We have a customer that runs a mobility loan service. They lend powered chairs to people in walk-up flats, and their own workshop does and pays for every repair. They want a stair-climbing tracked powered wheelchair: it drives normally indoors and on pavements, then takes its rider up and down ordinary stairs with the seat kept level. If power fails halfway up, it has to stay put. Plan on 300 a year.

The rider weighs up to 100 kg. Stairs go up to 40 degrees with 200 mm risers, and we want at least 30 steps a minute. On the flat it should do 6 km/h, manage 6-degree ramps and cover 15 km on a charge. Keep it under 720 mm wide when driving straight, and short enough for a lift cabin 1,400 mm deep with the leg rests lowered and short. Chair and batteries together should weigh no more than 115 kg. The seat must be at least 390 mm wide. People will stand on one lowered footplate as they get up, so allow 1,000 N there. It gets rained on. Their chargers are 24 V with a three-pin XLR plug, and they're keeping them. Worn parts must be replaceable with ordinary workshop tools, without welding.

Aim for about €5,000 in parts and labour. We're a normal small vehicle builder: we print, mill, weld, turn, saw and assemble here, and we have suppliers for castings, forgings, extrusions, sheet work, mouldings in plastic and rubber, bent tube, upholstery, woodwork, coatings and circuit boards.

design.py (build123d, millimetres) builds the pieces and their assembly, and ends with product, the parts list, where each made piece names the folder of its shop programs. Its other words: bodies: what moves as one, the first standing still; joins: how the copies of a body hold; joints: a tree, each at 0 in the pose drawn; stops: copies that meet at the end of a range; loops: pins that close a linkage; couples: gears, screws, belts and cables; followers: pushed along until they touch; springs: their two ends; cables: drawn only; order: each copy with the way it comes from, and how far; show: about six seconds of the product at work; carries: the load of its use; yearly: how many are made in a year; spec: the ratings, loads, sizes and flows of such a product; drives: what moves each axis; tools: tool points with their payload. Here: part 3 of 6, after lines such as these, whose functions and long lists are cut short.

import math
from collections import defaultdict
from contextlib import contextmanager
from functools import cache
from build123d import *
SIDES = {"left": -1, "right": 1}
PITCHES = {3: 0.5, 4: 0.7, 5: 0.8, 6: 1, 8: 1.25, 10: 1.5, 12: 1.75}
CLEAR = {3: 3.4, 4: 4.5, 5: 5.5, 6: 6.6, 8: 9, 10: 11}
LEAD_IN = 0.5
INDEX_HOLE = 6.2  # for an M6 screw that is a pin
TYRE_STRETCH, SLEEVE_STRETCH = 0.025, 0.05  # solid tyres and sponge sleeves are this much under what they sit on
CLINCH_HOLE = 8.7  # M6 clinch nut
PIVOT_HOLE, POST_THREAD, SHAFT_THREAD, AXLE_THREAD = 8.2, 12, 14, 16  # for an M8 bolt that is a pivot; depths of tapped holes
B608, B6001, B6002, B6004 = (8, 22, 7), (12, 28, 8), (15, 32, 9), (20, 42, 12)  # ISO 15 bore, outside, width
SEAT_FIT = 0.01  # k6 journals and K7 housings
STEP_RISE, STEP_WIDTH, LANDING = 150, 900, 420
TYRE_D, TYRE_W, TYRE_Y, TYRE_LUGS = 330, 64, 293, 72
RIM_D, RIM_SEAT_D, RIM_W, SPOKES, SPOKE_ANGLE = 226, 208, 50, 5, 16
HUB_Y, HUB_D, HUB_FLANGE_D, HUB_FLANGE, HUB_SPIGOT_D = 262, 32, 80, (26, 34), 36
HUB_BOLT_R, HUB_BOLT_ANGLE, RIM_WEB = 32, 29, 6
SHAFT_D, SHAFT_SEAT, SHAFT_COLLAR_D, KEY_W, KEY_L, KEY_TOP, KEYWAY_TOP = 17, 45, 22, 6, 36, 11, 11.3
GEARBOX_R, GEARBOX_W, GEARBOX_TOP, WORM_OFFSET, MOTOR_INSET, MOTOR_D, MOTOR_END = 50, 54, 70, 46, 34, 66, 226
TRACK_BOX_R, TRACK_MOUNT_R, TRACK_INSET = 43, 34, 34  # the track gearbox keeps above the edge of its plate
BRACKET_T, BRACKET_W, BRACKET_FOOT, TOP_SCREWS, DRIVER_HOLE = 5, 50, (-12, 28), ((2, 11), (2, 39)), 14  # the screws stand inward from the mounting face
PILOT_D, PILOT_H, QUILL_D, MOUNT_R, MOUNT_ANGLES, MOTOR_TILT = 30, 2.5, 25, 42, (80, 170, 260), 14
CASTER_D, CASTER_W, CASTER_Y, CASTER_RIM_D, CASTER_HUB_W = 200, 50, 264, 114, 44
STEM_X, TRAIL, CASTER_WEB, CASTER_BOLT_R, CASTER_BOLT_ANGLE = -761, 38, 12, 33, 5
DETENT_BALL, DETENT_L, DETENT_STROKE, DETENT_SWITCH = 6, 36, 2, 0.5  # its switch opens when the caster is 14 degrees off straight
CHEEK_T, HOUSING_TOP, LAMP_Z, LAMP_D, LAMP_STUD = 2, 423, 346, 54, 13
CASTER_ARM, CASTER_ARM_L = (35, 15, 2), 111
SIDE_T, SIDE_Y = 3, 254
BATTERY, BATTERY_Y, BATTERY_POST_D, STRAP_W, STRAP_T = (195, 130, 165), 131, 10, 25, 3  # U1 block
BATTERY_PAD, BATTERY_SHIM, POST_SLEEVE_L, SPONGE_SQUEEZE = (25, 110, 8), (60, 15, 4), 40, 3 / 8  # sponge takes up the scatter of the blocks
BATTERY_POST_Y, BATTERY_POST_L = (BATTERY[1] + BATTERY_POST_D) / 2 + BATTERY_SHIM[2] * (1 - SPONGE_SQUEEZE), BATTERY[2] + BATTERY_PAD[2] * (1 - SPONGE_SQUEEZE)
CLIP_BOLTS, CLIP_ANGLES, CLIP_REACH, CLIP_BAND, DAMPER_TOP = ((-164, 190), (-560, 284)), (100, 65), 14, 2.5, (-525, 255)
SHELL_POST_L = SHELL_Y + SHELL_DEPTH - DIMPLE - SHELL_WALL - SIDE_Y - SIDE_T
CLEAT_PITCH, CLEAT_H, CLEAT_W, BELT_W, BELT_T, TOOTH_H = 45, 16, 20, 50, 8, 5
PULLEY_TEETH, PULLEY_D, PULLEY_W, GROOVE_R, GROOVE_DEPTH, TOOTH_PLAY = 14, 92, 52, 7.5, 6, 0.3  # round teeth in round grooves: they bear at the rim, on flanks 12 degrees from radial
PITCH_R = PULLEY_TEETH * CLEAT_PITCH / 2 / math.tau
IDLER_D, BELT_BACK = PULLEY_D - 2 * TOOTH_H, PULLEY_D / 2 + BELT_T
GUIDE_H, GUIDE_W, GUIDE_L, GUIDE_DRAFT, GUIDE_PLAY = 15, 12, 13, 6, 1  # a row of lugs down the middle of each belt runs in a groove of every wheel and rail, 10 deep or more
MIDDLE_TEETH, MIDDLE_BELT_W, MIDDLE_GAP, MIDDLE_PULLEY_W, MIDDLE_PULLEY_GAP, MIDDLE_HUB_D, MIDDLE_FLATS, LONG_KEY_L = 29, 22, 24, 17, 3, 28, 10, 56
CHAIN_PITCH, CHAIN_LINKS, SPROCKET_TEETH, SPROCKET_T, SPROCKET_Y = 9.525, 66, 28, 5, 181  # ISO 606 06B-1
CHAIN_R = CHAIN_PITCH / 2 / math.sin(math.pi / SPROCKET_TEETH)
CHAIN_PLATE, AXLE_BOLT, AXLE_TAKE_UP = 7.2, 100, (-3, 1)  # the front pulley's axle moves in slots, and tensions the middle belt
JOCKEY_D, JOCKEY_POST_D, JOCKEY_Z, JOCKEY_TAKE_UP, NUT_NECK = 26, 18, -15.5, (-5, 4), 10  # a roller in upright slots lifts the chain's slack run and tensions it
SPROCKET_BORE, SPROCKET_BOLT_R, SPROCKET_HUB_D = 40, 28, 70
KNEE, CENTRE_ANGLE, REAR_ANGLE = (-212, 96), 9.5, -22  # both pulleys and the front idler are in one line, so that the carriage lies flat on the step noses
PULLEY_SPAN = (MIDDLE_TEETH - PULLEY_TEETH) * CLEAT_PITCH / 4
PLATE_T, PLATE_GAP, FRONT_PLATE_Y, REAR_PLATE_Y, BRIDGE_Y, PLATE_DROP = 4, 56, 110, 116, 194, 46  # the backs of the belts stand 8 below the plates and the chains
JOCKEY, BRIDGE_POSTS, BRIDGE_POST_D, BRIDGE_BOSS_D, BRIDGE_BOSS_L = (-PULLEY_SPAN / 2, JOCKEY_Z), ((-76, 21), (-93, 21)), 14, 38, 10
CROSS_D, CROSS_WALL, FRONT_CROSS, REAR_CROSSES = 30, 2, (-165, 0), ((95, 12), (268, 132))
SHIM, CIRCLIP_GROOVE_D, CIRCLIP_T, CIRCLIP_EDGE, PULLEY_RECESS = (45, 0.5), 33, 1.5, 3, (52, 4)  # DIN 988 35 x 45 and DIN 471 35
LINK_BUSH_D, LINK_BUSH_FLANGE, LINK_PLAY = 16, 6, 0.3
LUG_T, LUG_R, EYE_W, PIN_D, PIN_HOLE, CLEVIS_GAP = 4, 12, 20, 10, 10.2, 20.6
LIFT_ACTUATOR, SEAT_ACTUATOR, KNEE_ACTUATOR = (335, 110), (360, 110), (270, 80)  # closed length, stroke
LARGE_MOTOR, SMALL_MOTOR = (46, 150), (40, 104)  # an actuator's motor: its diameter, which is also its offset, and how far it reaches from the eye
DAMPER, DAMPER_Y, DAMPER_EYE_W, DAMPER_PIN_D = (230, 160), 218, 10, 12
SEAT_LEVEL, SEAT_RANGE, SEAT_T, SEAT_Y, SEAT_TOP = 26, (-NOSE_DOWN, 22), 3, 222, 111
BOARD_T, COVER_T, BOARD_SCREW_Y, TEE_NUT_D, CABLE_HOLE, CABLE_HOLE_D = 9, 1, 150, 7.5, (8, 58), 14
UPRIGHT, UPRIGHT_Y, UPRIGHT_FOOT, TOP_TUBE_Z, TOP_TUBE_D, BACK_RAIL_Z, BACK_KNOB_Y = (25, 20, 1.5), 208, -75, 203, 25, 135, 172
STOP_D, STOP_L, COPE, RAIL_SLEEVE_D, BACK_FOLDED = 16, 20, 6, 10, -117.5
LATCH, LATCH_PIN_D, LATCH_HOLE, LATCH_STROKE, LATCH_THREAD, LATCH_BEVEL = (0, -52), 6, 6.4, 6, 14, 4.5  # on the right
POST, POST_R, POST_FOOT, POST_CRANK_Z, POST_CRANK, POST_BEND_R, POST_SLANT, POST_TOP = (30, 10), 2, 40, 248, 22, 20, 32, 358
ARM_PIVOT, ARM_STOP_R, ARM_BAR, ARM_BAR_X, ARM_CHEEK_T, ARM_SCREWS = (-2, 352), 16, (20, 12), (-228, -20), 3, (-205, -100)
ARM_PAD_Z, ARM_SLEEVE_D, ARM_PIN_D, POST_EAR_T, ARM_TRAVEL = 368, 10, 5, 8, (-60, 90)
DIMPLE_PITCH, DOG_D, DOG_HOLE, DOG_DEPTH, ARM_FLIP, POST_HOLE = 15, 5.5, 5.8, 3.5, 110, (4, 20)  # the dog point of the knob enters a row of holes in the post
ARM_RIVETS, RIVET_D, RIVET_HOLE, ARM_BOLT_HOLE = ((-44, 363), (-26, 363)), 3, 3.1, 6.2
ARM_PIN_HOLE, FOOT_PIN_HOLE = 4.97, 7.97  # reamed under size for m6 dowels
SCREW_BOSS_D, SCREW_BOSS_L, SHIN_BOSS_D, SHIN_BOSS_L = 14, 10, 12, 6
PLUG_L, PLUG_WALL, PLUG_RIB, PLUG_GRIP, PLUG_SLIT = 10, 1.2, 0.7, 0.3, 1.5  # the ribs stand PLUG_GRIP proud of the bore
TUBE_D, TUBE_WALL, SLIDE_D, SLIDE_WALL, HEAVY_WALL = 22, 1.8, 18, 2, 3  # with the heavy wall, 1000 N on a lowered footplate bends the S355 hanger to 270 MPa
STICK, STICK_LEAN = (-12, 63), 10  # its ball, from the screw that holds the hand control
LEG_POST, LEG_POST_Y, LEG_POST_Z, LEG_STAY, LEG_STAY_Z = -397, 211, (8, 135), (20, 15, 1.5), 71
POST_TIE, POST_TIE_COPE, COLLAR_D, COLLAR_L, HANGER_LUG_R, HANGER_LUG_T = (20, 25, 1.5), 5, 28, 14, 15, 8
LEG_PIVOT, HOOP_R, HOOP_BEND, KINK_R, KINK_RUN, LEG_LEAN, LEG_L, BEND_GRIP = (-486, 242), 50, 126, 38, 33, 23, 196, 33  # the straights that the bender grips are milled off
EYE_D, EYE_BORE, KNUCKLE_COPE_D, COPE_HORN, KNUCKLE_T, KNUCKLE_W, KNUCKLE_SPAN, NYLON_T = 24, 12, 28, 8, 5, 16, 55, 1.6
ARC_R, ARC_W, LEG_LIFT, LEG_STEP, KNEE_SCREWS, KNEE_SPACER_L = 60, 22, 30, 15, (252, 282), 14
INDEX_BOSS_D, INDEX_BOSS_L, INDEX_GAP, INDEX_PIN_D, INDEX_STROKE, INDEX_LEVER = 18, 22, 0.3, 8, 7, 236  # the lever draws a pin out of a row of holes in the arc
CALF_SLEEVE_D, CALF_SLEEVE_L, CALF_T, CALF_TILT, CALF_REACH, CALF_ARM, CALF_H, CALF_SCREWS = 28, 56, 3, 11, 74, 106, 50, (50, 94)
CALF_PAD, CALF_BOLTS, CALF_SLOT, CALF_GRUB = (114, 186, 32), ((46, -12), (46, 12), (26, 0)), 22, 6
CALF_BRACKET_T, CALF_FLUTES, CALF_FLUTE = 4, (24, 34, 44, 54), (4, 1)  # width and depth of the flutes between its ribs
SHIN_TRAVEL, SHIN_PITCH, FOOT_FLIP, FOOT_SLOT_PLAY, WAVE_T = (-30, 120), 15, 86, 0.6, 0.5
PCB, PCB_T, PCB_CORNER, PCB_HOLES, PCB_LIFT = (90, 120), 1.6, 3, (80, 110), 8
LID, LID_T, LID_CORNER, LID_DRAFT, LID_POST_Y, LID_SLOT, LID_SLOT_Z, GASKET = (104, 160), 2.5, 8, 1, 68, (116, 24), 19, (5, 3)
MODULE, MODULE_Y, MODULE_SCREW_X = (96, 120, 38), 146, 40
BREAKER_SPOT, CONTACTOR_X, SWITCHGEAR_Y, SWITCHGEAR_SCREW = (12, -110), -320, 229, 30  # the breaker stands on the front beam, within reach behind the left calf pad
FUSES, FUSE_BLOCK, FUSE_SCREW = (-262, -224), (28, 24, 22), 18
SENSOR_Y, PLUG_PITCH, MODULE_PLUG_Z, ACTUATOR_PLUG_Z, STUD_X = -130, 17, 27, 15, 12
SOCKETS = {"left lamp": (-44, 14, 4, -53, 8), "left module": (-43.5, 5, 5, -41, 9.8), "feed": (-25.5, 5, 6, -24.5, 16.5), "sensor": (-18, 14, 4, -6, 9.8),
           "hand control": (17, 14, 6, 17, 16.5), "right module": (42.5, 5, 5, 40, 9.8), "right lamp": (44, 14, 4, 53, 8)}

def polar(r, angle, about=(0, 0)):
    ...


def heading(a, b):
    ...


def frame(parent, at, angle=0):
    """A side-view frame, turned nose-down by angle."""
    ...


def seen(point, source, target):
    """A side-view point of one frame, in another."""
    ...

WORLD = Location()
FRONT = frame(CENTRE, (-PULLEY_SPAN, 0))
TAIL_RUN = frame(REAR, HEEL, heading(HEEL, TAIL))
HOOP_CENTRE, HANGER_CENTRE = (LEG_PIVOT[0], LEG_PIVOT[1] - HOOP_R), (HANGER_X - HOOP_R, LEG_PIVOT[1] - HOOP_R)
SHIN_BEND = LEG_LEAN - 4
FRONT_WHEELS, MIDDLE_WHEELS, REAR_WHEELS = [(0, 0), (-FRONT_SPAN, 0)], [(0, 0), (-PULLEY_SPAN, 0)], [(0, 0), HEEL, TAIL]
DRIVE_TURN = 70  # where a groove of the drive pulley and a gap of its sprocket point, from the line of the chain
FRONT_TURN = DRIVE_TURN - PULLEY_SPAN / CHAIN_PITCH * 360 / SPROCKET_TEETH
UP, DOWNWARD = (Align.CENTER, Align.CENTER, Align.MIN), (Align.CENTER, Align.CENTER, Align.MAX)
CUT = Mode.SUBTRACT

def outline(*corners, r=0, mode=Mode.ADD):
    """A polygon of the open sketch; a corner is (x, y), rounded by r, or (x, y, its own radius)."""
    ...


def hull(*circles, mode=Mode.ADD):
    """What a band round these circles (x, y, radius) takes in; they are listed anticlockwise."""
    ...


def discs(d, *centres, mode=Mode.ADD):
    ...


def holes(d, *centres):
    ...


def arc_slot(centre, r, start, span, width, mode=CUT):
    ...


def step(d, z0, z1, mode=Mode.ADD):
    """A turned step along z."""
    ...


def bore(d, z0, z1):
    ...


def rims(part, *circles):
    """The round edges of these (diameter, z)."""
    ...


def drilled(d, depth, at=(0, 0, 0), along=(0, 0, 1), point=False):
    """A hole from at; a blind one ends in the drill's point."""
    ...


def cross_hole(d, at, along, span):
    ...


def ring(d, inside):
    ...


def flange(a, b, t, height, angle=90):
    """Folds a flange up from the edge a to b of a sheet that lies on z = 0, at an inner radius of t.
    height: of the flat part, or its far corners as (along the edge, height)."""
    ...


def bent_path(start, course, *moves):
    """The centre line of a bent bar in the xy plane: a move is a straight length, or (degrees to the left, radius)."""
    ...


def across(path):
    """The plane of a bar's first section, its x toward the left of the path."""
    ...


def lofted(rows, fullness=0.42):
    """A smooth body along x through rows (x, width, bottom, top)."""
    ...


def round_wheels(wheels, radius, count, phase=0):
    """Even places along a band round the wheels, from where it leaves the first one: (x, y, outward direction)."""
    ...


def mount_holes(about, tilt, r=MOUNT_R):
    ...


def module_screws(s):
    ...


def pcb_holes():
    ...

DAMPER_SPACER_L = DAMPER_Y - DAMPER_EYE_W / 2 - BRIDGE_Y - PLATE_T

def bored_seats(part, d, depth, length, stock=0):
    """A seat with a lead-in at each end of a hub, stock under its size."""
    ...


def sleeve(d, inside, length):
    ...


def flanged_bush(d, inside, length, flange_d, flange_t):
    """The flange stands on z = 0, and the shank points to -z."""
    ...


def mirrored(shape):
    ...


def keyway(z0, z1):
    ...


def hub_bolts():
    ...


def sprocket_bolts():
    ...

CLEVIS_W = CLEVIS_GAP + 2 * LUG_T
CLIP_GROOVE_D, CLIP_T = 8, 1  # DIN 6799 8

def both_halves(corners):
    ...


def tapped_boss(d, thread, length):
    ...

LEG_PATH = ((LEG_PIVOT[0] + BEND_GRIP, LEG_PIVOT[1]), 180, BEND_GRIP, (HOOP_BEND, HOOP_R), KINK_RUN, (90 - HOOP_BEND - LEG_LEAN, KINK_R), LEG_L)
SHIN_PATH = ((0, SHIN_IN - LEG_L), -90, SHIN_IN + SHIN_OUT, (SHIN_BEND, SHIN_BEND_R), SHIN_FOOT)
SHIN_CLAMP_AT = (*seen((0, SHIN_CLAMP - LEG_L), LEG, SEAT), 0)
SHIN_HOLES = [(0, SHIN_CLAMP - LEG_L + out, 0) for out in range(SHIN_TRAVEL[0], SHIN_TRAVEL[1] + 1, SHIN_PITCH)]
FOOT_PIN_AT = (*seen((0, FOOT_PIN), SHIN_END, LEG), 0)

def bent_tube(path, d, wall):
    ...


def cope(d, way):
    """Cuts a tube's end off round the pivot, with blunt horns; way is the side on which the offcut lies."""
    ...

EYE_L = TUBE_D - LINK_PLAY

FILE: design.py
def hanger_eye(stock):
    with BuildPart() as part:
        step(EYE_D, 0, EYE_L)
        bored_seats(part, EYE_BORE, EYE_L, EYE_L, stock)
    return part.part


def make_hanger_eye():
    return hanger_eye(0)


def make_knuckle_sleeve():
    """The bolt clamps it between the cheek and the arc, and is in double shear; the eye turns on it."""
    return sleeve(EYE_BORE - 0.06, PIVOT_HOLE, TUBE_D)


def make_knuckle_cheek():
    with BuildPart() as part:
        with BuildSketch():
            hull((*LEG_PIVOT, EYE_D / 2 - 0.5), (*polar(HOOP_R, 90 + KNUCKLE_SPAN / 2, HOOP_CENTRE), KNUCKLE_W / 2 + 1))
            arc_slot(HOOP_CENTRE, HOOP_R, 90, KNUCKLE_SPAN, KNUCKLE_W, Mode.ADD)
            holes(PIVOT_HOLE, LEG_PIVOT)
        extrude(amount=KNUCKLE_T)
    return part.part


def make_leg_tube():
    with BuildPart() as part:
        bent_tube(bent_path(*LEG_PATH), TUBE_D, TUBE_WALL)
        cope(KNUCKLE_COPE_D, 1)
        cross_hole(INDEX_HOLE, SHIN_CLAMP_AT, (*polar(1, -LEG_LEAN), 0), TUBE_D + 2)
    return part.part


def make_shin_tube():
    with BuildPart() as part:
        bent_tube(bent_path(*SHIN_PATH), SLIDE_D, HEAVY_WALL)
        for at in SHIN_HOLES:
            cross_hole(INDEX_HOLE, at, (1, 0, 0), SLIDE_D + 2)
        cross_hole(FOOT_PIN_HOLE, FOOT_PIN_AT, (*polar(1, SHIN_BEND), 0), SLIDE_D + 2)
    return part.part


def knee_screws():
    return [polar(ARC_R, angle, LEG_PIVOT) for angle in KNEE_SCREWS]


# The index boss lies in the hanger's bend, and the boss of the upper stop beside it, toward the pivot.
INDEX_REACH, BEND_REACH = HOOP_R - (TUBE_D + INDEX_BOSS_D) / 2, math.dist(LEG_PIVOT, HANGER_CENTRE)
INDEX_ANGLE = heading(LEG_PIVOT, HANGER_CENTRE) + math.degrees(math.acos((ARC_R ** 2 + BEND_REACH ** 2 - INDEX_REACH ** 2) / 2 / ARC_R / BEND_REACH))
TOP_STOP_R = ARC_R - (INDEX_BOSS_D + SCREW_BOSS_D) / 2


def index_hole(lift):
    return polar(ARC_R, INDEX_ANGLE + lift, LEG_PIVOT)


def make_leg_arc():
    """It is the knuckle's inner cheek, welded along the hoop and closed all round. With 1000 N on a raised footplate the index pin bears 5.2 kN in it; a bolt in the hole before is the lower stop."""
    x, z = LEG_PIVOT
    with BuildPart() as part:
        with BuildSketch():
            discs(2 * HOOP_R + KNUCKLE_W, HOOP_CENTRE)
            discs(2 * ARC_R + ARC_W, LEG_PIVOT, mode=Mode.INTERSECT)
            arc_slot(LEG_PIVOT, ARC_R, INDEX_ANGLE - LEG_LIFT, 2 * LEG_LIFT, ARC_W, Mode.ADD)
            hull((x, z, EYE_D / 2), (*index_hole(0), ARC_W / 2 - 1), (*index_hole(LEG_LIFT), ARC_W / 2 - 0.5))
            hull((x - 27, z - 29, 6), (x - 6, z - 29, 11), (x + 15, z - 21, 7), (x - 6, z - 20, 6), mode=CUT)
            holes(PIVOT_HOLE, LEG_PIVOT, *(index_hole(lift) for lift in range(-LEG_STEP, LEG_LIFT + 1, LEG_STEP)))
            holes(CLEAR[5], *knee_screws())
            arc_slot(LEG_PIVOT, TOP_STOP_R, INDEX_ANGLE - 1, LEG_LIFT + 1 - math.degrees(0.2 / TOP_STOP_R), 8.6)
        extrude(amount=KNUCKLE_T)
    return part.part


def make_index_boss():
    return tapped_boss(INDEX_BOSS_D, 12, INDEX_BOSS_L)


def make_knee_spacer():
    return sleeve(12, CLEAR[5], KNEE_SPACER_L)


def calf_sleeve_blank():
    return sleeve(CALF_SLEEVE_D, TUBE_D + 0.2, CALF_SLEEVE_L)


def make_calf_sleeve():
    """Its screw holds it in place for welding."""
    with BuildPart() as part:
        add(calf_sleeve_blank())
        drilled(5, CALF_SLEEVE_D / 2, (0, 0, CALF_SLEEVE_L - CALF_GRUB), (1, 0, 0))
    return part.part


def calf_bracket_blank():
    with BuildPart() as part:
        with BuildSketch():
            outline((-6, -CALF_H / 2), (CALF_REACH - 3 * CALF_T, -CALF_H / 2), (CALF_REACH - 3 * CALF_T, CALF_H / 2), (-6, CALF_H / 2), r=4)
            with Locations(*CALF_BOLTS):
                SlotOverall(CALF_SLOT, CLEAR[6], mode=CUT)
        extrude(amount=CALF_BRACKET_T)
    return part.part


def make_calf_bracket():
    """It is welded to the sleeve; its slots set the depth of the pad, and its inner face is ribbed."""
    with BuildPart() as part:
        add(calf_bracket_blank())
        with Locations(*((x, 0, CALF_BRACKET_T) for x in CALF_FLUTES)):
            Box(CALF_FLUTE[0], CALF_H, CALF_FLUTE[1], align=DOWNWARD, mode=CUT)
    return part.part


def make_calf_carrier():
    """One leg is bolted to the bracket, and the other lies behind the pad."""
    root = CALF_REACH - 2 * CALF_T
    with BuildPart() as part:
        with BuildSketch():
            outline((17, -CALF_H / 2, 22), (root, -CALF_H / 2), (root, CALF_H / 2), (17, CALF_H / 2, 22))
            holes(CLEAR[6], *CALF_BOLTS)
        extrude(amount=CALF_T)
        flange((root, -CALF_H / 2), (root, CALF_H / 2), CALF_T, CALF_ARM - 2 * CALF_T)
        for z in CALF_SCREWS:
            drilled(CLEAR[6], CALF_T, (CALF_REACH, 0, z), (-1, 0, 0))
    return part.part


# ---------------------------------------------------------------- electrics


def make_control_board():
    with BuildPart() as part:
        with BuildSketch():
            RectangleRounded(*PCB, PCB_CORNER)
            holes(3.2, *pcb_holes())
        extrude(amount=PCB_T)
    return part.part


LID_H, GASKET_H = SHELL_POST_L + LID_T, GASKET[1] * (1 - SPONGE_SQUEEZE)
LID_WALL = Plane(((LID_SLOT_Z - GASKET_H) * math.tan(math.radians(LID_DRAFT)) - LID[0] / 2, 0, LID_SLOT_Z), x_dir=(0, 1, 0), z_dir=(1, 0, -math.tan(math.radians(LID_DRAFT))))


def lid_body(inset):
    with BuildPart() as part:
        with BuildSketch(Plane.XY.offset(GASKET_H)):
            RectangleRounded(LID[0] - 2 * inset, LID[1] - 2 * inset, LID_CORNER - inset)
        extrude(amount=LID_H - GASKET_H - inset, taper=LID_DRAFT)
        fillet(part.edges().group_by(Axis.Z)[-1], 2 * LID_T - inset)
    return part.part


def lid_slot(reach):
    with BuildPart() as part:
        with BuildSketch(Plane.YZ.offset(2 * LID_T - LID[0] / 2)):
            with Locations((0, LID_SLOT_Z)):
                SlotOverall(*LID_SLOT)
        extrude(amount=-reach)
    return part.part


def make_board_lid():
    """Its rim presses on a gasket on the deck; the cables leave through a seal in its front wall."""
    with BuildPart() as part:
        add(lid_body(0))
        add([lid_body(LID_T), lid_slot(3 * LID_T)], mode=CUT)
        for s in SIDES.values():
            drilled(CLEAR[5], LID_T, (0, s * LID_POST_Y, LID_H), (0, 0, -1))
    return part.part


def make_shaft_washer():
    return sleeve(16.5, CLEAR[6], 2)


def make_damper_spacer():
    return flanged_bush(DAMPER_PIN_D, 8.4, DAMPER_EYE_W + LINK_PLAY, STOP_D, DAMPER_SPACER_L)

# ---------------------------------------------------------------- bought units


def make_rear_tyre():
    r, half, seat = TYRE_D / 2, TYRE_W / 2, RIM_SEAT_D / 2 * (1 - TYRE_STRETCH)
    with BuildPart() as part:
        with BuildSketch(Plane.XZ):
            outline(*((x, z, radius) for z, x, radius in both_halves([(RIM_W / 2 - 3, seat, 0), (RIM_W / 2 - 3, RIM_D / 2, 0), (RIM_W / 2 + 1, RIM_D / 2 + 1, 0), (half + 1, r - 36, 30), (half - 2, r - 3, 13), (4, r, 0)])))
            with Locations(*((r, z) for z in (-14, 0, 14))):
                Rectangle(8, 2.5, mode=CUT)
            discs(3, (r - 27, half - 1.6), (r - 27, 1.6 - half))  # sidewall ribs
        revolve(axis=Axis.Z)
        with PolarLocations(r - 3, TYRE_LUGS):
            with Locations(Pos(0, 0, half - 4) * Rot(0, -42, 0), Pos(0, 0, 4 - half) * Rot(0, 42, 0)):
                Box(12, 4.5, 30, mode=CUT)
    return part.part


def make_rear_rim():
    r, seat, half, web = RIM_D / 2, RIM_SEAT_D / 2, RIM_W / 2, HUB_Y + HUB_FLANGE[1] - TYRE_Y
    with BuildPart() as part:
        with BuildSketch(Plane.XZ):
            outline((seat - 4, -half), (r, -half), (r, 3 - half), (seat, 3 - half), (seat, half - 3), (r, half - 3), (r, half), (48, half + 1), (44, web + RIM_WEB),
                    (HUB_SPIGOT_D / 2 + 0.05, web + RIM_WEB), (HUB_SPIGOT_D / 2 + 0.05, web), (50, web), (58, 10), (seat - 4, 12))
        revolve(axis=Axis.Z)
        with BuildSketch(Plane.XY.offset(-half)):
            with PolarLocations(91, SPOKES, SPOKE_ANGLE + 180 / SPOKES):
                Ellipse(38, 43)
            Circle(seat - 6, mode=Mode.INTERSECT)
            discs(CLEAR[6], *hub_bolts())
        extrude(amount=RIM_W + 2, mode=CUT)
    return part.part


def make_caster_tyre():
    r, half, seat = CASTER_D / 2, CASTER_W / 2, CASTER_RIM_D / 2
    with BuildPart() as part:
        with BuildSketch(Plane.XZ):
            outline(*((x, z, radius) for z, x, radius in both_halves([(15, (seat - 5) * (1 - TYRE_STRETCH), 0), (15, seat, 0), (18, seat + 0.5, 0), (half, seat + 8, 14), (half, r, 22)])))
            with Locations((r, 0)):
                Rectangle(4, 2, mode=CUT)
        revolve(axis=Axis.Z)
        with PolarLocations(r - 2, 20):
            with Locations(*(Pos(0, 0, k * (half - 5.5)) * Rot(0, -48 * k, 0) * Rot(slant, 0, 0) for k in (-1, 1) for slant in (-38, 38))):
                Box(14, 2, 44, mode=CUT)
    return part.part


def rim_bolts():
    return [polar(CASTER_BOLT_R, CASTER_BOLT_ANGLE + k * 90) for k in range(4)]


def make_caster_rim():
    r, hub = CASTER_RIM_D / 2, CASTER_HUB_W / 2
    with BuildPart() as part:
        with BuildSketch(Plane.XZ):
            outline(*((x, z) for z, x in both_halves([(hub - B608[2], 9), (hub - B608[2], (B608[1] - SEAT_FIT) / 2), (hub, (B608[1] - SEAT_FIT) / 2), (hub, 18), (CASTER_WEB / 2, 21), (CASTER_WEB / 2, r - 11), (18, r - 8), (18, r), (15, r), (15, r - 5)])))
        revolve(axis=Axis.Z)
        for x, y in rim_bolts():
            cross_hole(CLEAR[6], (x, y, 0), (0, 0, 1), 2 * CASTER_WEB)
        with Locations((*polar(r - 17, CASTER_BOLT_ANGLE + 225), 0)):
            Cylinder(4, hub - 5, align=UP)  # valve
    return part.part


LEVER_ROOT = (GEARBOX_R - 8, 42, -GEARBOX_W / 2)
MOTOR_LEAD = (-MOTOR_END + 40, WORM_OFFSET + MOTOR_D / 2 + 5)


def gearmotor(hollow):
    """Left-hand case: its mounting face is z = 0, and the motor with its brake points to -x."""
    r, mount_r, motor_inset = (TRACK_BOX_R, TRACK_MOUNT_R, TRACK_INSET) if hollow else (GEARBOX_R, MOUNT_R, MOTOR_INSET)
    with BuildPart() as part:
        with BuildSketch():
            Circle(r)
            outline((-r, 0), (r - 8, 0), (r - 8, GEARBOX_TOP, 12), (-r, GEARBOX_TOP))
        extrude(amount=-GEARBOX_W)
        with Locations((0, 0, -GEARBOX_W)):
            with PolarLocations(r - 18, 6, 15):
                Box(20, 14, 8, mode=CUT)  # pockets between the ribs
        step(PILOT_D, 0, PILOT_H)
        for x0, x1, d in ((-r - 10, -r, MOTOR_D), (-MOTOR_END + 36, -r - 10, MOTOR_D - 1), (-MOTOR_END, -MOTOR_END + 36, MOTOR_D - 6)):
            with BuildSketch(Plane.YZ.offset(x0)):
                discs(d, (WORM_OFFSET, -motor_inset))
            extrude(amount=x1 - x0)
        with Locations(Pos(-MOTOR_END + 52, WORM_OFFSET, -motor_inset) * Rot(90, 0, 0)):
            Cylinder(10, MOTOR_D + 1)  # brush caps
        with Locations((*MOTOR_LEAD, -motor_inset)):
            with Locations((-16, -3, 0)):
                Box(32, 18, 22)  # plug for motor and brake
        for x, y in mount_holes((0, 0), 0, mount_r):
            drilled(6, 14, (x, y, 0), (0, 0, -1))
        if hollow:
            bore(QUILL_D + 0.2, -GEARBOX_W, PILOT_H)
        else:
            bore(SHAFT_COLLAR_D + 0.2, -20, PILOT_H)
            drilled(8, 10, LEVER_ROOT, (-1, 0, 0))
            for x, inset in TOP_SCREWS:
                drilled(6, 14, (x, GEARBOX_TOP, -inset), (0, -1, 0))
    return part.part


def make_wheel_gearmotor_left():
    return gearmotor(hollow=False)


def make_track_gearmotor_left():
    return gearmotor(hollow=True)


def make_wheel_gearmotor_right():
    return mirrored(make_wheel_gearmotor_left())


def make_track_gearmotor_right():
    return mirrored(make_track_gearmotor_left())


def make_freewheel_lever():
    path = bent_path((-10, 0), 0, 30, (70, 10), 26)
    with BuildPart() as part:
        with BuildSketch(across(path)):
            Circle(4)
        sweep(path=path)
        add(Solid.make_cylinder(7, 22, Plane(path @ 1, z_dir=path % 1)))
    return part.part


WHEEL_SHOULDER = HUB_Y - SIDE_Y


def make_wheel_shaft():
    with BuildPart() as part:
        step(SHAFT_COLLAR_D, -20, WHEEL_SHOULDER)
        step(SHAFT_D - 0.02, WHEEL_SHOULDER, WHEEL_SHOULDER + SHAFT_SEAT - 0.5)
        step(10, 0, WHEEL_SHOULDER + SHAFT_SEAT + 14)
        with Locations((0, 0, WHEEL_SHOULDER + SHAFT_SEAT / 2)):
            Box(KEY_TOP, KEY_W - 0.02, KEY_L, align=(Align.MIN, Align.CENTER, Align.CENTER))
    return part.part


def make_hollow_shaft():
    with BuildPart() as part:
        step(QUILL_D, -GEARBOX_W, PILOT_H)
        bore(SHAFT_D, -GEARBOX_W, PILOT_H)
        chamfer(rims(part, (SHAFT_D, PILOT_H)), LEAD_IN)
        keyway(-GEARBOX_W, PILOT_H)
    return part.part


def belt_places(wheels, radius, per_cleat, phase):
    """Places of the belt's teeth or cleats, counted on its pitch line, and moved out to radius."""
    length = sum(math.dist(a, b) for a, b in zip(wheels, wheels[1:] + wheels[:1])) + math.tau * PITCH_R
    return [Pos(*polar(radius - PITCH_R, n, (x, y))) * Rot(0, 0, n) for x, y, n in round_wheels(wheels, PITCH_R, round(length / CLEAT_PITCH * per_cleat + 0.1), phase)]


def band_phase(wheels, radius, turn):
    """How far a tooth that points to turn on the first wheel is from where the band leaves that wheel."""
    return -math.radians((heading(*wheels[:2]) - 90 - turn) % 360) * radius


def track_belt(wheels, phase, width=BELT_W):
    inside = PULLEY_D / 2
    with BuildSketch() as tooth:
        discs(2 * (GROOVE_R - TOOTH_PLAY), (GROOVE_R - GROOVE_DEPTH, 0))
        outline((1, -GROOVE_R), (1, GROOVE_R), (-TOOTH_H, GROOVE_R), (-TOOTH_H, -GROOVE_R), mode=Mode.INTERSECT)
    with BuildPart() as part:
        with BuildSketch():
            hull(*((*wheel, inside + BELT_T) for wheel in wheels))
            hull(*((*wheel, inside) for wheel in wheels), mode=CUT)
            with Locations(*belt_places(wheels, inside + BELT_T, 1, phase)):
                Polygon((-2, -CLEAT_W / 2 - 1), (CLEAT_H, -1.5), (CLEAT_H, 1.5), (-2, CLEAT_W / 2 + 1), align=None)
            with Locations(*belt_places(wheels, inside, 2, phase)):
                add(tooth.sketch)
        extrude(amount=width)
    return part.part


def guided_belt(wheels, phase):
    """Each tooth carries a tapered guide lug."""
    with BuildPart() as lug:
        with BuildSketch(Plane.ZY.offset(-1)):
            Rectangle(GUIDE_W, GUIDE_L)
        extrude(amount=GUIDE_H + 1, taper=GUIDE_DRAFT)
    with BuildPart() as part:
        add(track_belt(wheels, phase))
        with Locations(*(Pos(0, 0, BELT_W / 2) * at for at in belt_places(wheels, PULLEY_D / 2, 2, phase))):
            add(lug.part)
    return part.part


def make_front_belt():
    return guided_belt(FRONT_WHEELS, band_phase(FRONT_WHEELS, PITCH_R, FRONT_TURN + 360 / PULLEY_TEETH))


def make_middle_belt():
    return track_belt(MIDDLE_WHEELS, band_phase(MIDDLE_WHEELS, PITCH_R, DRIVE_TURN), MIDDLE_BELT_W)


def make_rear_belt():
    return guided_belt(REAR_WHEELS, band_phase(REAR_WHEELS, PITCH_R, DRIVE_TURN + CENTRE_ANGLE - REAR_ANGLE + 3 * 360 / PULLEY_TEETH))


CHAIN_W, ROLLER_D = 12, 6.35


def chain_line(outward=0):
    """The chain's centre line, or one beside it: from the top of the driving sprocket round the front one, and back over the jockey roller."""
    r, over, reach = CHAIN_R + outward, (JOCKEY_D + CHAIN_PLATE) / 2 - outward, math.hypot(*JOCKEY)
    slope = math.degrees(math.asin((r + over) / reach) - math.asin(-JOCKEY_Z / reach))
    run = math.sqrt(reach ** 2 - (r + over) ** 2)
    return bent_path((0, r), 180, PULLEY_SPAN, (180 + slope, r), run, (-2 * slope, over), run, (180 + slope, r))


def make_chain():
    line = chain_line()
    first = math.radians(DRIVE_TURN - 90) * CHAIN_R / line.length
    pins = [line @ ((first + k / CHAIN_LINKS) % 1) for k in range(CHAIN_LINKS)]
    plates = Face(chain_line(CHAIN_PLATE / 2), [chain_line(-CHAIN_PLATE / 2)])
    with BuildPart() as part:
        with BuildSketch():
            discs(ROLLER_D, *pins)
        extrude(amount=CHAIN_W / 2, both=True)
        with BuildSketch(Plane.XY.offset(3), Plane.XY.offset(-5.5)):
            add(plates)
        extrude(amount=2.5)
    return part.part


def make_sprocket():
    with BuildPart() as part:
        with BuildSketch():
            ring(2 * CHAIN_R + 4, SPROCKET_BORE + 0.05)
            with PolarLocations(CHAIN_R, SPROCKET_TEETH):
                Circle(ROLLER_D / 2 + 0.3, mode=CUT)
                Polygon((-1, -3.2), (4, -4.8), (4, 4.8), (-1, 3.2), align=None, mode=CUT)
            holes(CLEAR[6], *sprocket_bolts())
        extrude(amount=SPROCKET_T)
    return part.part


def eye(x, r, width, hole):
    with Locations(Pos(x, 0, 0) * Rot(90, 0, 0)):
        Cylinder(r, width)
        Cylinder(hole / 2, width, mode=CUT)


def barrel(d, x0, x1, z=0, mode=Mode.ADD):
    add(Solid.make_cylinder(d / 2, x1 - x0, Plane((x0, 0, z), z_dir=(1, 0, 0))), mode=mode)


FOOT_LEAD, CAP_LEAD = (16, 0, LARGE_MOTOR[0] + 10), (SMALL_MOTOR[1], 0, SMALL_MOTOR[0])  # where the cable leaves the lift and seat actuators, and the knee's


def actuator_case(closed, motor=LARGE_MOTOR):
    d, end = motor
    with BuildPart() as part:
        with BuildSketch(Plane.YZ.offset(16)):
            hull((0, 0, 20), (0, d, d / 2 + 0.5))
        extrude(amount=30)
        barrel(34, 46, closed - 22)
        barrel(d, 46, end - 12, d)
        barrel(d - 4, end - 12, end, d)
        barrel(EYE_W - 1, 6, 16)
        for y in (-13, 13):
            add(Solid.make_cylinder(3, 2, Plane((14, y, d), z_dir=(1, 0, 0))))  # screws of the gear cover
        eye(0, 11, EYE_W, PIN_D + 0.1)
        barrel(20.1, 50, closed, mode=CUT)
    return part.part


def actuator_rod(closed):
    """The eye is at the origin."""
    with BuildPart() as part:
        barrel(20, 56 - closed, -12)
        barrel(16, -12, -6)
        eye(0, 11, EYE_W, PIN_D + 0.1)
    return part.part


def make_lift_actuator():
    return actuator_case(LIFT_ACTUATOR[0])


def make_lift_rod():
    return actuator_rod(LIFT_ACTUATOR[0])


def make_seat_actuator():
    return actuator_case(SEAT_ACTUATOR[0])


def make_seat_rod():
    return actuator_rod(SEAT_ACTUATOR[0])


def make_knee_actuator():
    return actuator_case(KNEE_ACTUATOR[0], SMALL_MOTOR)


def make_knee_rod():
    return actuator_rod(KNEE_ACTUATOR[0])


def make_damper_tube():
    with BuildPart() as part:
        barrel(15, 11, DAMPER[0] - 18)
        barrel(8, 7, 11)
        eye(0, 9, DAMPER_EYE_W, DAMPER_PIN_D + 0.1)
        barrel(8.1, 14, DAMPER[0], mode=CUT)
    return part.part


def make_damper_rod():
    """Its lower eye is at the origin; a ribbed dust sleeve slides over the tube."""
    with BuildPart() as part:
        barrel(17, -104, -12)
        for k in range(5):
            barrel(21, -102 + k * 7, -98 + k * 7)
        barrel(15.4, -104, -16, mode=CUT)
        barrel(8, 20 - DAMPER[0], -7)
        eye(0, 9, DAMPER_EYE_W, DAMPER_PIN_D + 0.1)
    return part.part


TERMINAL_Y, TERMINAL_X = 40, 78


def make_battery():
    with BuildPart() as part:
        with BuildSketch():
            RectangleRounded(*BATTERY[:2], 5)
        extrude(amount=BATTERY[2])
        chamfer(part.edges().group_by(Axis.Z)[0], 2)
        for k in (-1, 1):
            with Locations((k * (TERMINAL_X + 5), -TERMINAL_Y - 8, BATTERY[2])):
                Box(40, 46, 24, mode=CUT)
            with Locations((k * TERMINAL_X, -TERMINAL_Y, BATTERY[2] - 12)):
                Cylinder(8, 8, align=UP)
    return part.part


def sponge(size):
    """It sticks on z = 0, and is drawn as its neighbour squeezes it."""
    with BuildPart() as part:
        Box(*size[:2], size[2] * (1 - SPONGE_SQUEEZE), align=UP)
    return part.part


def make_battery_pad():
    return sponge(BATTERY_PAD)


def make_battery_shim():
    return sponge(BATTERY_SHIM)


def make_post_sleeve():
    """Drawn as thin as the battery squeezes it."""
    return sleeve(2 * BATTERY_POST_Y - BATTERY[1], BATTERY_POST_D * (1 - SLEEVE_STRETCH), POST_SLEEVE_L)


def make_power_module():
    with BuildPart() as part:
        with BuildSketch():
            RectangleRounded(*MODULE[:2], 5)
            holes(CLEAR[5], *((x, y - s * MODULE_Y) for s in SIDES.values() for x, y in module_screws(s)))
        extrude(amount=5)
        Box(MODULE[0], MODULE[1] - 32, MODULE[2] - 6, align=UP)
        with Locations((0, 0, MODULE[2] - 6)):
            with GridLocations(10, 0, 9, 1):
                Box(3, MODULE[1] - 32, 6, align=UP)
        with Locations((-MODULE[0] / 2, 0, MODULE_PLUG_Z)):
            with GridLocations(0, PLUG_PITCH, 1, 5):
                Box(16, 13, 9)  # keyed plugs
        with Locations((-MODULE[0] / 2, 0, ACTUATOR_PLUG_Z)):
            with GridLocations(0, PLUG_PITCH, 1, 2):
                Box(16, 13, 9)
    return part.part


def switchgear(size):
    with BuildPart() as part:
        with BuildSketch():
            RectangleRounded(2 * SWITCHGEAR_SCREW + 14, size[1], 5)
            holes(CLEAR[5], (-SWITCHGEAR_SCREW, 0), (SWITCHGEAR_SCREW, 0))
        extrude(amount=3)
        Box(*size, align=UP)
        with Locations((-STUD_X, 0, size[2]), (STUD_X, 0, size[2])):
            Cylinder(5, 8, align=UP)
    return part.part


BREAKER, CONTACTOR = (44, 34, 36), (44, 38, 36)


def make_breaker():
    with BuildPart() as part:
        add(switchgear(BREAKER))
        with Locations((0, BREAKER[1] / 2 - 5, BREAKER[2])):
            Box(12, 6, 7, align=UP)  # the lever that opens and resets it
    return part.part


def make_contactor():
    return switchgear(CONTACTOR)


def make_fuse_block():
    with BuildPart() as part:
        with BuildSketch():
            RectangleRounded(FUSE_BLOCK[0], 2 * FUSE_SCREW + 12, 4)
            holes(CLEAR[5], (0, -FUSE_SCREW), (0, FUSE_SCREW))
        extrude(amount=3)
        Box(*FUSE_BLOCK, align=UP)
    return part.part


def lens(d, height, stud, length):
    with BuildPart() as part:
        step(d, 0, height)
        fillet(rims(part, (d, height)), height * 0.6)
        step(stud, -length, 0)
    return part.part


def make_lamp():
    return lens(LAMP_D, 9, 8, LAMP_STUD)


def make_tilt_sensor():
    with BuildPart() as part:
        Box(36, 26, 14, align=UP)
        fillet(part.edges().filter_by(Axis.Z), 4)
    return part.part


def make_slot_grommet():
    """It fills the lid's slot, and is slit to each hole so that cables go in with their plugs on."""
    with BuildPart() as part:
        for grow, z0, z1 in ((5, -1.5, 0), (0, 0, LID_T), (5, LID_T, LID_T + 1.5)):
            with BuildSketch(Plane.XY.offset(z0)):
                SlotOverall(LID_SLOT[0] + grow, LID_SLOT[1] + grow)
                for y, height, d, *_ in SOCKETS.values():
                    holes(d, (y, PCB_LIFT + height - LID_SLOT_Z))
            extrude(amount=z1 - z0)
    return part.part


def make_lid_gasket():
    """The rim of the lid sinks into it by three eighths."""
    with BuildPart() as part:
        with BuildSketch():
            for grow, mode in (((GASKET[0] - LID_T) / 2, Mode.ADD), (-(GASKET[0] + LID_T) / 2, CUT)):
                RectangleRounded(LID[0] + 2 * grow, LID[1] + 2 * grow, LID_CORNER + grow, mode=mode)
        extrude(amount=GASKET[1])
    return part.part


def make_grommet():
    with BuildPart() as part:
        step(CABLE_HOLE_D + 2, -1.5, 0)
        step(CABLE_HOLE_D, 0, SEAT_T)
        step(CABLE_HOLE_D + 5, SEAT_T, SEAT_T + 1.5)
        bore(CABLE_HOLE_D - 6, -1.5, SEAT_T + 1.5)
    return part.part


def p_clip(d):
    centre = (CLIP_REACH, d / 2 + CLIP_BAND)
    with BuildPart() as part:
        with BuildSketch(Plane.XZ):
            discs(d + 2 * CLIP_BAND, centre)
            outline((-7, 0), (CLIP_REACH, 0), (CLIP_REACH, 2), (-7, 2))
            holes(d, centre)
        extrude(amount=6, both=True)
        bore(CLEAR[6], 0, 2)
    return part.part


def make_cable_clip():
    return p_clip(5)


def make_wide_clip():
    return p_clip(9)


def knob(stud, length, d=44):
    with BuildPart() as part:
        step(d, 8, 24)
        fillet(rims(part, (d, 24), (d, 8)), 5)
        step(18, 0, 8)
        bore(10, 21, 24)
        step(stud, -length, 0)
    return part.part


KNOB_STUD, BACK_KNOB_STUD, INDEX_STUD, DOG_L = 16, 32, 20, 4


def make_clamp_knob():
    with BuildPart() as part:
        add(knob(8, KNOB_STUD))
        with PolarLocations(27, 6):
            Cylinder(9, 24, align=UP, mode=CUT)  # scallops for the fingers
    return part.part


def make_index_knob():
    with BuildPart() as part:
        add(knob(8, INDEX_STUD - DOG_L))
        step(DOG_D, -INDEX_STUD, DOG_L - INDEX_STUD)
    return part.part


def make_back_knob():
    with BuildPart() as part:
        with Locations((0, 0, 16)):
            add(knob(6, BACK_KNOB_STUD + 16, 40))
        step(18, 0, 16)
    return part.part


INDEX_HEAD = 6


def make_index_body():
    with BuildPart() as part:
        with BuildSketch():
            RegularPolygon(7, 6, major_radius=False)
        extrude(amount=INDEX_HEAD)
        step(12, -INDEX_BOSS_L, 0)
        bore(INDEX_PIN_D + 0.1, -INDEX_BOSS_L, INDEX_HEAD)
    return part.part


def make_index_lever():
    tip = -INDEX_BOSS_L - INDEX_GAP - KNUCKLE_T - 1
    with BuildPart() as part:
        step(INDEX_PIN_D, tip, INDEX_HEAD)
        chamfer(rims(part, (INDEX_PIN_D, tip)), 1)
        step(14, INDEX_HEAD, INDEX_HEAD + 12)
        with BuildSketch(Plane.XY.offset(INDEX_HEAD + 4)):
            hull((0, 0, 8), (64, 0, 4.5))
        extrude(amount=8)
        bore(8, INDEX_HEAD + 9, INDEX_HEAD + 12)
    return part.part


def make_latch_body():
    with BuildPart() as part:
        with BuildSketch():
            RegularPolygon(6, 6, major_radius=False)
        extrude(amount=14)
        step(10, -LATCH_THREAD, 0)
        bore(LATCH_PIN_D + 0.1, -LATCH_THREAD, 14)
    return part.part


def make_latch_pin():
    tip = -LATCH_THREAD - LATCH_STROKE
    with BuildPart() as part:
        step(LATCH_PIN_D, tip, 14)
        step(12, 14, 20)
        step(20, 20, 27)
        fillet(rims(part, (20, 20), (20, 27)), 2)
        with BuildSketch(Plane.XZ):
            outline((-LATCH_PIN_D / 2, tip), (LATCH_PIN_D / 2, tip), (LATCH_PIN_D / 2, tip + LATCH_BEVEL))  # the upright pushes it back by this ramp
        extrude(amount=LATCH_PIN_D, both=True, mode=CUT)
    return part.part


def make_detent_body():
    """Its ball stands out toward -z."""
    with BuildPart() as part:
        step(10, 0, DETENT_L)
        bore(DETENT_BALL + 0.1, 0, DETENT_BALL + 0.1)
        with BuildSketch(Plane.XY.offset(DETENT_L)):
            RegularPolygon(5.5, 6, major_radius=False)  # the case of its switch
        extrude(amount=-10)
    return part.part


def make_detent_ball():
    with BuildPart() as part:
        with Locations((0, 0, DETENT_BALL / 2 - DETENT_STROKE)):
            Sphere(DETENT_BALL / 2, rotation=(90, 0, 0))
    return part.part


def make_slide_nut():
    with BuildPart() as part:
        with BuildSketch():
            RectangleRounded(18, 13, 3)
        extrude(amount=6)
        Box(NUT_NECK, NUT_NECK, PLATE_T - 0.5, align=DOWNWARD)
        bore(8, -PLATE_T, 6)
    return part.part


def make_tee_nut():
    with BuildPart() as part:
        step(19, 0, 1)
        step(TEE_NUT_D, -8, 0)
        bore(6, -8, 1)
    return part.part


def plug(size, wall, height):
    """A hollow, split and ribbed plug for a tube of this diameter, or (width, depth), and wall."""
    def layer(inset, z0, z1, mode=Mode.ADD):
        with BuildSketch(Plane.XY.offset(z0)) as section:
            if isinstance(size, tuple):
                RectangleRounded(size[0] - 2 * inset, size[1] - 2 * inset, max(wall + 0.5 - inset, 0.3))
            else:
                Circle(size / 2 - inset)
        extrude(section.sketch, amount=z1 - z0, mode=mode)

    shank = wall + 0.8
    with BuildPart() as part:
        layer(0, 0, height)
        layer(shank, -PLUG_L, 0)
        for k in range(3):
            layer(wall - PLUG_GRIP, 3 * k + 1 - PLUG_L, 3 * k + 1 - PLUG_L + PLUG_RIB)
        layer(shank + PLUG_WALL, -PLUG_L, height - PLUG_WALL, CUT)
        for angle in (0, 90):
            Box(PLUG_SLIT, CASTER_ARM[0], PLUG_L, rotation=(0, 0, angle), align=DOWNWARD, mode=CUT)
    return part.part


def make_top_plug():
    return plug(TOP_TUBE_D, UPRIGHT[2], 1.5)


def make_tube_plug():
    return plug(TUBE_D, TUBE_WALL, 1.5)


def make_slide_plug():
    return plug(SLIDE_D, SLIDE_WALL, 1.5)


def make_hanger_plug():
    return plug(TUBE_D, HEAVY_WALL, 1.5)


def make_shin_plug():
    return plug(SLIDE_D, HEAVY_WALL, 1.5)


def make_cross_plug():
    return plug(CROSS_D, CROSS_WALL, 1.5)


def make_stay_plug():
    return plug(LEG_STAY[:2], LEG_STAY[2], 1.5)


def make_arm_plug():
    return plug(CASTER_ARM[:2], CASTER_ARM[2], 1.5)


def make_upright_plug():
    return plug(UPRIGHT[:2], UPRIGHT[2], 1.5)


def make_post_collar():
    return sleeve(COLLAR_D, TUBE_D, COLLAR_L)


def make_arm_pad():
    groove = POST_TOP + ARM_BAR[0] - ARM_PAD_Z
    with BuildPart() as part:
        lofted([(-288, 22, -1, 17), (-280, 40, -4, 24), (-248, 52, -3, 34), (-200, 56, 0, 39), (-150, 56, 0, 41), (-100, 56, 0, 41), (-62, 55, 0, 40), (-44, 48, 1, 37), (-36, 28, 6, 30)])
        with Locations(((ARM_BAR_X[0] + ARM_BAR_X[1]) / 2, 0, groove)):
            Box(ARM_BAR_X[1] - ARM_BAR_X[0] + 1, ARM_BAR[1] + 1, 30, align=(Align.CENTER, Align.CENTER, Align.MAX), mode=CUT)
        for x in ARM_SCREWS:
            drilled(5, 13, (x, 0, groove))
    return part.part


CONTROL_LEAD, STICK_AT = (34, 0, 38), frame(WORLD, STICK, -STICK_LEAN)


def make_hand_control():
    """The origin is on the axis of its tube, at the screw."""
    with BuildPart() as part:
        lofted([(-150, 46, 114, 125), (-140, 64, 108, 124), (-127, 74, 100, 119), (-114, 78, 93, 114), (-102, 80, 86, 108), (-90, 81, 79, 102), (-78, 82, 72, 96), (-67, 82, 64, 91), (-58, 81, 48, 87),
                (-50, 79, 32, 84), (-40, 78, 26, 81), (-29, 77, 23, 79), (-18, 76, 20, 76), (-6, 72, 18, 73), (5, 65, 20, 70), (15, 50, 27, 63), (22, 28, 33, 52)], 0.36)
        with Locations((0, 0, 6)):
            Cylinder(8, 20, align=UP)
        with Locations(Pos(-40, 0, 13) * Rot(0, STICK_LEAN, 0)):
            Cylinder(9, 7, align=UP)  # knob that sets its tilt
            Cylinder(5, 22, align=UP)
        with Locations(Pos(-112, 0, 113) * Rot(0, 25, 0)):
            Box(34, 44, 4, mode=CUT)  # display
            with Locations((34, 0, -1)):
                with GridLocations(14, 15, 2, 3):
                    Cylinder(4.5, 4)  # keys
        barrel(12, 12, *CONTROL_LEAD[::2])
        barrel(SLIDE_D, -20, 20, mode=CUT)
        drilled(6, 24)
        with Locations(STICK_AT):
            Cylinder(26, 14, align=UP)
            Sphere(12.1, mode=CUT)
            with Locations((0, 0, 4)):
                Cone(9, 14, 16, align=UP, mode=CUT)
    return part.part


def make_joystick():
    with BuildPart() as part:
        Sphere(12)
        with BuildSketch(Plane.XZ):
            outline((0, 0), (5, 0), (5, 20), (23, 21), (12, 26), (24, 29), (10, 34), (9, 44), (12, 54), (13, 70, 3), (0, 71))
        revolve(axis=Axis.Z)
    return part.part


def make_knee_pad():
    """Its screws stand on the x axis."""
    with BuildPart() as part:
        with BuildSketch():
            with Locations((0, 10)):
                SlotOverall(148, 120)
        extrude(amount=-26)
        fillet(part.edges().group_by(Axis.Z)[0], 14)
        fillet(part.edges().group_by(Axis.Z)[-1], 6)
        for k in (-1, 1):
            drilled(5, 12, (k * math.dist(*knee_screws()) / 2, 0, 0), (0, 0, -1))
    return part.part


CALF_PAD_DROP = 30


def make_calf_pad():
    with BuildPart() as part:
        with BuildSketch():
            with Locations((0, -CALF_PAD_DROP)):
                RectangleRounded(*CALF_PAD[:2], 36)
        extrude(amount=-CALF_PAD[2])
        fillet(part.edges().group_by(Axis.Z)[0], 18)
        fillet(part.edges().group_by(Axis.Z)[-1], 6)
        for k in (-1, 1):
            drilled(6, 12, (k * (CALF_SCREWS[1] - CALF_SCREWS[0]) / 2, 0, 0), (0, 0, -1))
    return part.part


FOOTPLATE, FOOT_FACET = (88, 178, 18), 2.5


def make_footplate():
    """Its pin lies along x and runs free in the eyes; it reaches inward along y."""
    top, half = -TUBE_D / 2, FOOTPLATE[0] / 2
    with BuildPart() as part:
        with BuildSketch(Plane.YZ):
            outline((-14, top - 9, 3), (14, top - FOOTPLATE[2] - 1, 0), (FOOTPLATE[1], top - FOOTPLATE[2], 3), (FOOTPLATE[1], top, 3), (80, top, 0), (12, 13, 8), (-14, 13, 8))
        extrude(amount=half, both=True)
        chamfer([e for e in part.edges().filter_by(Plane.YZ) if e.length > 50 and e.center().Z > top - 1], FOOT_FACET)
        with Locations((0, 0, top)):
            Box(TUBE_D + 8, FOOTPLATE[1], 30, align=(Align.CENTER, Align.MIN, Align.MIN), mode=CUT)
        with Locations((0, SLIDE_D / 2, 0)):
            Box(SLIDE_D + FOOT_SLOT_PLAY, 40, 80, align=(Align.CENTER, Align.MAX, Align.CENTER), mode=CUT)
        with Locations((0, 118, top)):
            with GridLocations(14, 0, 5, 1):
                Box(4, 80, 3, mode=CUT)
        cross_hole(PIVOT_HOLE, (0, 0, 0), (1, 0, 0), 2 * half)
        for k in (-1, 1):
            drilled(13, 4, (k * half, 0, 0), (-k, 0, 0))
    return part.part


def nose_on(run, x0, height):
    """Where the back of a belt's lower run crosses a height."""
    a, b = (seen((x, -BELT_BACK), run, WORLD) for x in (x0, x0 + 1))
    return a[0] + (height - a[1]) * (b[0] - a[0]) / (b[1] - a[1])


FIRST_NOSE = nose_on(FRONT, 0, STEP_RISE)
STEP_GOING = (nose_on(TAIL_RUN, 0, 3 * STEP_RISE) - FIRST_NOSE) / 2


def make_stair():
    steps = [(FIRST_NOSE + k * STEP_GOING, (k + rise) * STEP_RISE) for k in range(3) for rise in (0, 1)]
    with BuildPart() as part:
        with BuildSketch(Plane.XZ):
            outline(*steps, (steps[-1][0] + LANDING, steps[-1][1]), (steps[-1][0] + LANDING, 0))
        extrude(amount=STEP_WIDTH / 2, both=True)
    return part.part


# ---------------------------------------------------------------- standard parts

HEADS = {"ISO4762": {5: (8.5, 5, 4), 6: (10, 6, 5), 8: (13, 8, 6), 10: (16, 10, 8)}, "ISO7045": {3: (5.6, 2.4, 2)},
         "ISO7380": {5: (9.5, 2.75, 3), 6: (10.5, 3.3, 4), 8: (14, 4.4, 5), 10: (17.5, 5.5, 6)}}
NUTS = {"ISO7040": {5: (8, 4.7, 6.2), 6: (10, 5.2, 7), 8: (13, 6.8, 9.2), 10: (16, 8.4, 11.4)}, "ISO4032": {6: (10, 5.2, 5.2)}, "ISO4035": {10: (16, 5, 5)}}
HEX_HEADS = {6: (10, 4), 8: (13, 5.3)}
WASHERS = {5: (5.3, 10, 1), 6: (6.4, 12, 1.6), 8: (8.4, 16, 1.6), 10: (10.5, 20, 2)}
RACE = {B608: 12.5, B6001: 17.1, B6002: 20.4, B6004: 27}


def hex_socket(flats, top, depth):
    with BuildSketch(Plane.XY.offset(top)) as key:
        RegularPolygon(flats / 2, 6, major_radius=False)
    extrude(key.sketch, amount=-depth, mode=CUT)


def make_screw(standard, d, length):
    head, height, flats = HEADS[standard][d]
    with BuildPart() as part:
        step(head, 0, height)
        fillet(rims(part, (head, height)), height * (0.1 if standard == "ISO4762" else 0.8))
        step(d, -length, 0)
        hex_socket(flats, height, height / 2)
    return part.part


def make_hex_bolt(d, length):
    with BuildPart() as part:
        with BuildSketch():
            RegularPolygon(HEX_HEADS[d][0] / 2, 6, major_radius=False)
        extrude(amount=HEX_HEADS[d][1])
        step(d, -length, 0)
    return part.part


def make_set_screw(d, length):
    with BuildPart() as part:
        step(d, -length, 0)
        hex_socket(d / 2, 0, d / 2)
    return part.part

def make_nut(standard, d):
    flats, height, collar = NUTS[standard][d]
    with BuildPart() as part:
        with BuildSketch():
            RegularPolygon(flats / 2, 6, major_radius=False)
        extrude(amount=height)
        step(flats - 1, 0, collar)
        bore(d, 0, collar)
    return part.part


def make_ring(inside, d, height):
    with BuildPart() as part:
        step(d, 0, height)
        bore(inside, 0, height)
    return part.part


def make_inner_ring(bearing):
    return make_ring(bearing[0], RACE[bearing], bearing[2])


def make_outer_ring(bearing):
    return make_ring(RACE[bearing] + 0.1, *bearing[1:])


def make_dowel(d, length):
    with BuildPart() as part:
        step(d, 0, length)
        chamfer(part.edges().filter_by(GeomType.CIRCLE), LEAD_IN)
    return part.part


def make_rivet():
    grip = ARM_BAR[1] + 2 * ARM_CHEEK_T
    with BuildPart() as part:
        step(5.2, 0, 1.8)
        step(RIVET_D, -grip, 0)
        step(5.2, -grip - 1.8, -grip)
        fillet(rims(part, (5.2, 1.8), (5.2, -grip - 1.8)), 1.7)
    return part.part


def make_key(length):
    with BuildPart() as part:
        with BuildSketch():
            SlotOverall(length, KEY_W)
        extrude(amount=KEY_W)
    return part.part


def make_e_clip():
    with BuildPart() as part:
        with BuildSketch():
            ring(16, CLIP_GROOVE_D)
            Rectangle(10, 6.5, align=(Align.MIN, Align.CENTER), mode=CUT)
        extrude(amount=CLIP_T)
    return part.part


def make_circlip():
    with BuildPart() as part:
        with BuildSketch():
            discs(39, (-0.9, 0))
            discs(7, *(polar(19.5, k * 14) for k in (-1, 1)))
            holes(CIRCLIP_GROOVE_D, (0, 0))
            holes(2.5, *(polar(19.5, k * 14) for k in (-1, 1)))
            Rectangle(30, 3, align=(Align.MIN, Align.CENTER), mode=CUT)
        extrude(amount=CIRCLIP_T)
    return part.part


def make_clinch_nut():
    with BuildPart() as part:
        step(11, 0, 4)
        step(CLINCH_HOLE, -0.9, 0)
        bore(6, -0.9, 4)
    return part.part


def make_large_washer():
    return make_ring(8.4, 35, 2)


def make_end_washer():
    return make_ring(6.6, 22, 2)


# ---------------------------------------------------------------- putting it together

places, bodies, joins, standard_parts = defaultdict(list), {"chassis": []}, [], {}
order = []
steps = [order]


def put(piece, at, body, way=(0, 0, 1), travel=70, **joined):
    """Fits one copy, which comes from way, a direction of its own frame; joined: weld=, press=, ... the copies that it is joined to."""
    places[piece].append(at)
    name = f"{piece}-{len(places[piece])}"
    bodies.setdefault(body, []).append(name)
    steps[-1].append({"put": [name], **way_in(at, way, travel)})
    for kind, others in joined.items():
        joins.extend([name, other, kind] for other in ([others] if isinstance(others, str) else others))
    return name


def with_last(piece, at, body, **joined):
    """The second part of a bought unit goes in with the first."""
    name = put(piece, at, body, **joined)
    steps[-1].pop()
    steps[-1][-1]["put"].append(name)
    return name


@contextmanager
def group(name, at=WORLD, way=(0, 0, 1), travel=300):
    steps.append([])
    yield
    built = steps.pop()
    steps[-1] += [{"group": name, "steps": built}, {"put": ["@" + name], **way_in(at, way, travel)}]


def way_in(at, way, travel):
    """One straight move, or a list of moves from the place outward; the first piece of a group needs none."""
    if not steps[-1]:
        return {}
    if isinstance(way, list):
        return {"path": [[v * math.hypot(*move) for v in direction(at, move)] for move in way]}
    return {"from": direction(at, way), "travel": travel}


def direction(at, way):
    return [round(v, 6) for v in ((at * Pos(*way)).position - at.position).normalized()]


def point(at, x=0, y=0, z=0):
    return [round(v, 4) for v in (at * Pos(x, y, z)).position]


def flat(parent, s, y, t, at=(0, 0), angle=0):
    """A plate drawn in side view, from y to y + t on side s."""
    return frame(parent, at, angle) * Pos(0, s * y + t * (s > 0), 0) * Rot(90, 0, 0)


def axial(parent, s, y, at=(0, 0), out=1, angle=0):
    """A piece whose z points outward (or inward) from y on side s, and whose x is the frame's, turned by angle."""
    return frame(parent, at, angle) * Pos(0, s * y, 0) * Rot(-90 * s * out, 0, 0)


def standard(name, bought, **more):
    standard_parts[name] = {"bought": bought, **more}
    return name


def screw(kind, d, length, at, body, way=(0, 0, 1)):
    code = {"Cap": "ISO4762", "Button": "ISO7380", "Pan": "ISO7045"}[kind]
    return put(standard(f"{kind} screw M{d}x{length}", f"{code} M{d}x{length}", finish="blackened steel" if d == 5 else "zinc steel"), at, body, way, length + 5)


def nut(d, at, body):
    return put(standard(f"Lock nut M{d}", f"ISO7040 M{d}"), at, body, travel=2 * d + 2)


def washer(d, at, body):
    return put(standard(f"Washer M{d}", f"ISO7089 M{d}"), at, body, travel=2 * d + 2)


def bolt(kind, d, length, at, grip, body):
    """A screw through grip, and its lock nut."""
    return screw(kind, d, length, at, body), nut(d, at * Pos(0, 0, -grip) * Rot(180, 0, 0), body)


def bearing(size, at, inner_body, outer_body, housing, travel=20):
    code = {B608: 608, B6001: 6001, B6002: 6002, B6004: 6004}[size]
    put(standard(f"Outer ring {code}", f"BEARING {code}"), at, outer_body, travel=travel, press=housing)
    return with_last(standard(f"Inner ring {code}", f"BEARING {code}"), at, inner_body)


def flipped(at, z=0):
    return at * Pos(0, 0, z) * Rot(180, 0, 0)


joints, loops, couples, followers, springs, stops, drives = [], [], [], [], [], [], []
ACROSS = [0, 1, 0]


def hinge(name, on, moves, at, axis=ACROSS, **more):
    joints.append({"name": name, "type": "hinge", "on": on, "moves": moves, "at": point(at), "axis": axis, **more})


def slide(name, on, moves, at, way, **more):
    joints.append({"name": name, "type": "slide", "on": on, "moves": moves, "at": point(at), "axis": direction(at, way), **more})


LEFT_WAY, RIGHT_WAY = (0, 0, 1), (0, 0, -1)  # as a flat plate sees them


def outward(s):
    return (0, 0, -s)


def screw_joint(name, on, at, d, travel):
    """A screw that is backed out of its hole before another joint moves; gives what that joint waits for."""
    turn = round(360 * travel / PITCHES[d])
    joints.append({"name": name, "type": "screw", "on": on, "moves": name, "at": point(at), "axis": direction(at, (0, 0, 1)), "pitch": PITCHES[d], "range": [0, turn], "comes_out": True})
    return {name: turn}


def clevis(piece, parent, y, body, at=(0, 0), angle=0, way=(0, 0, 1), travel=300, **joined):
    """Two lugs, one on each side of an actuator's eye."""
    return [put(piece, flat(parent, 1, y + offset, LUG_T, at, angle), body, way, travel, **joined) for offset in ((CLEVIS_GAP / 2, -CLEVIS_W / 2) if way == LEFT_WAY else (-CLEVIS_W / 2, CLEVIS_GAP / 2))]
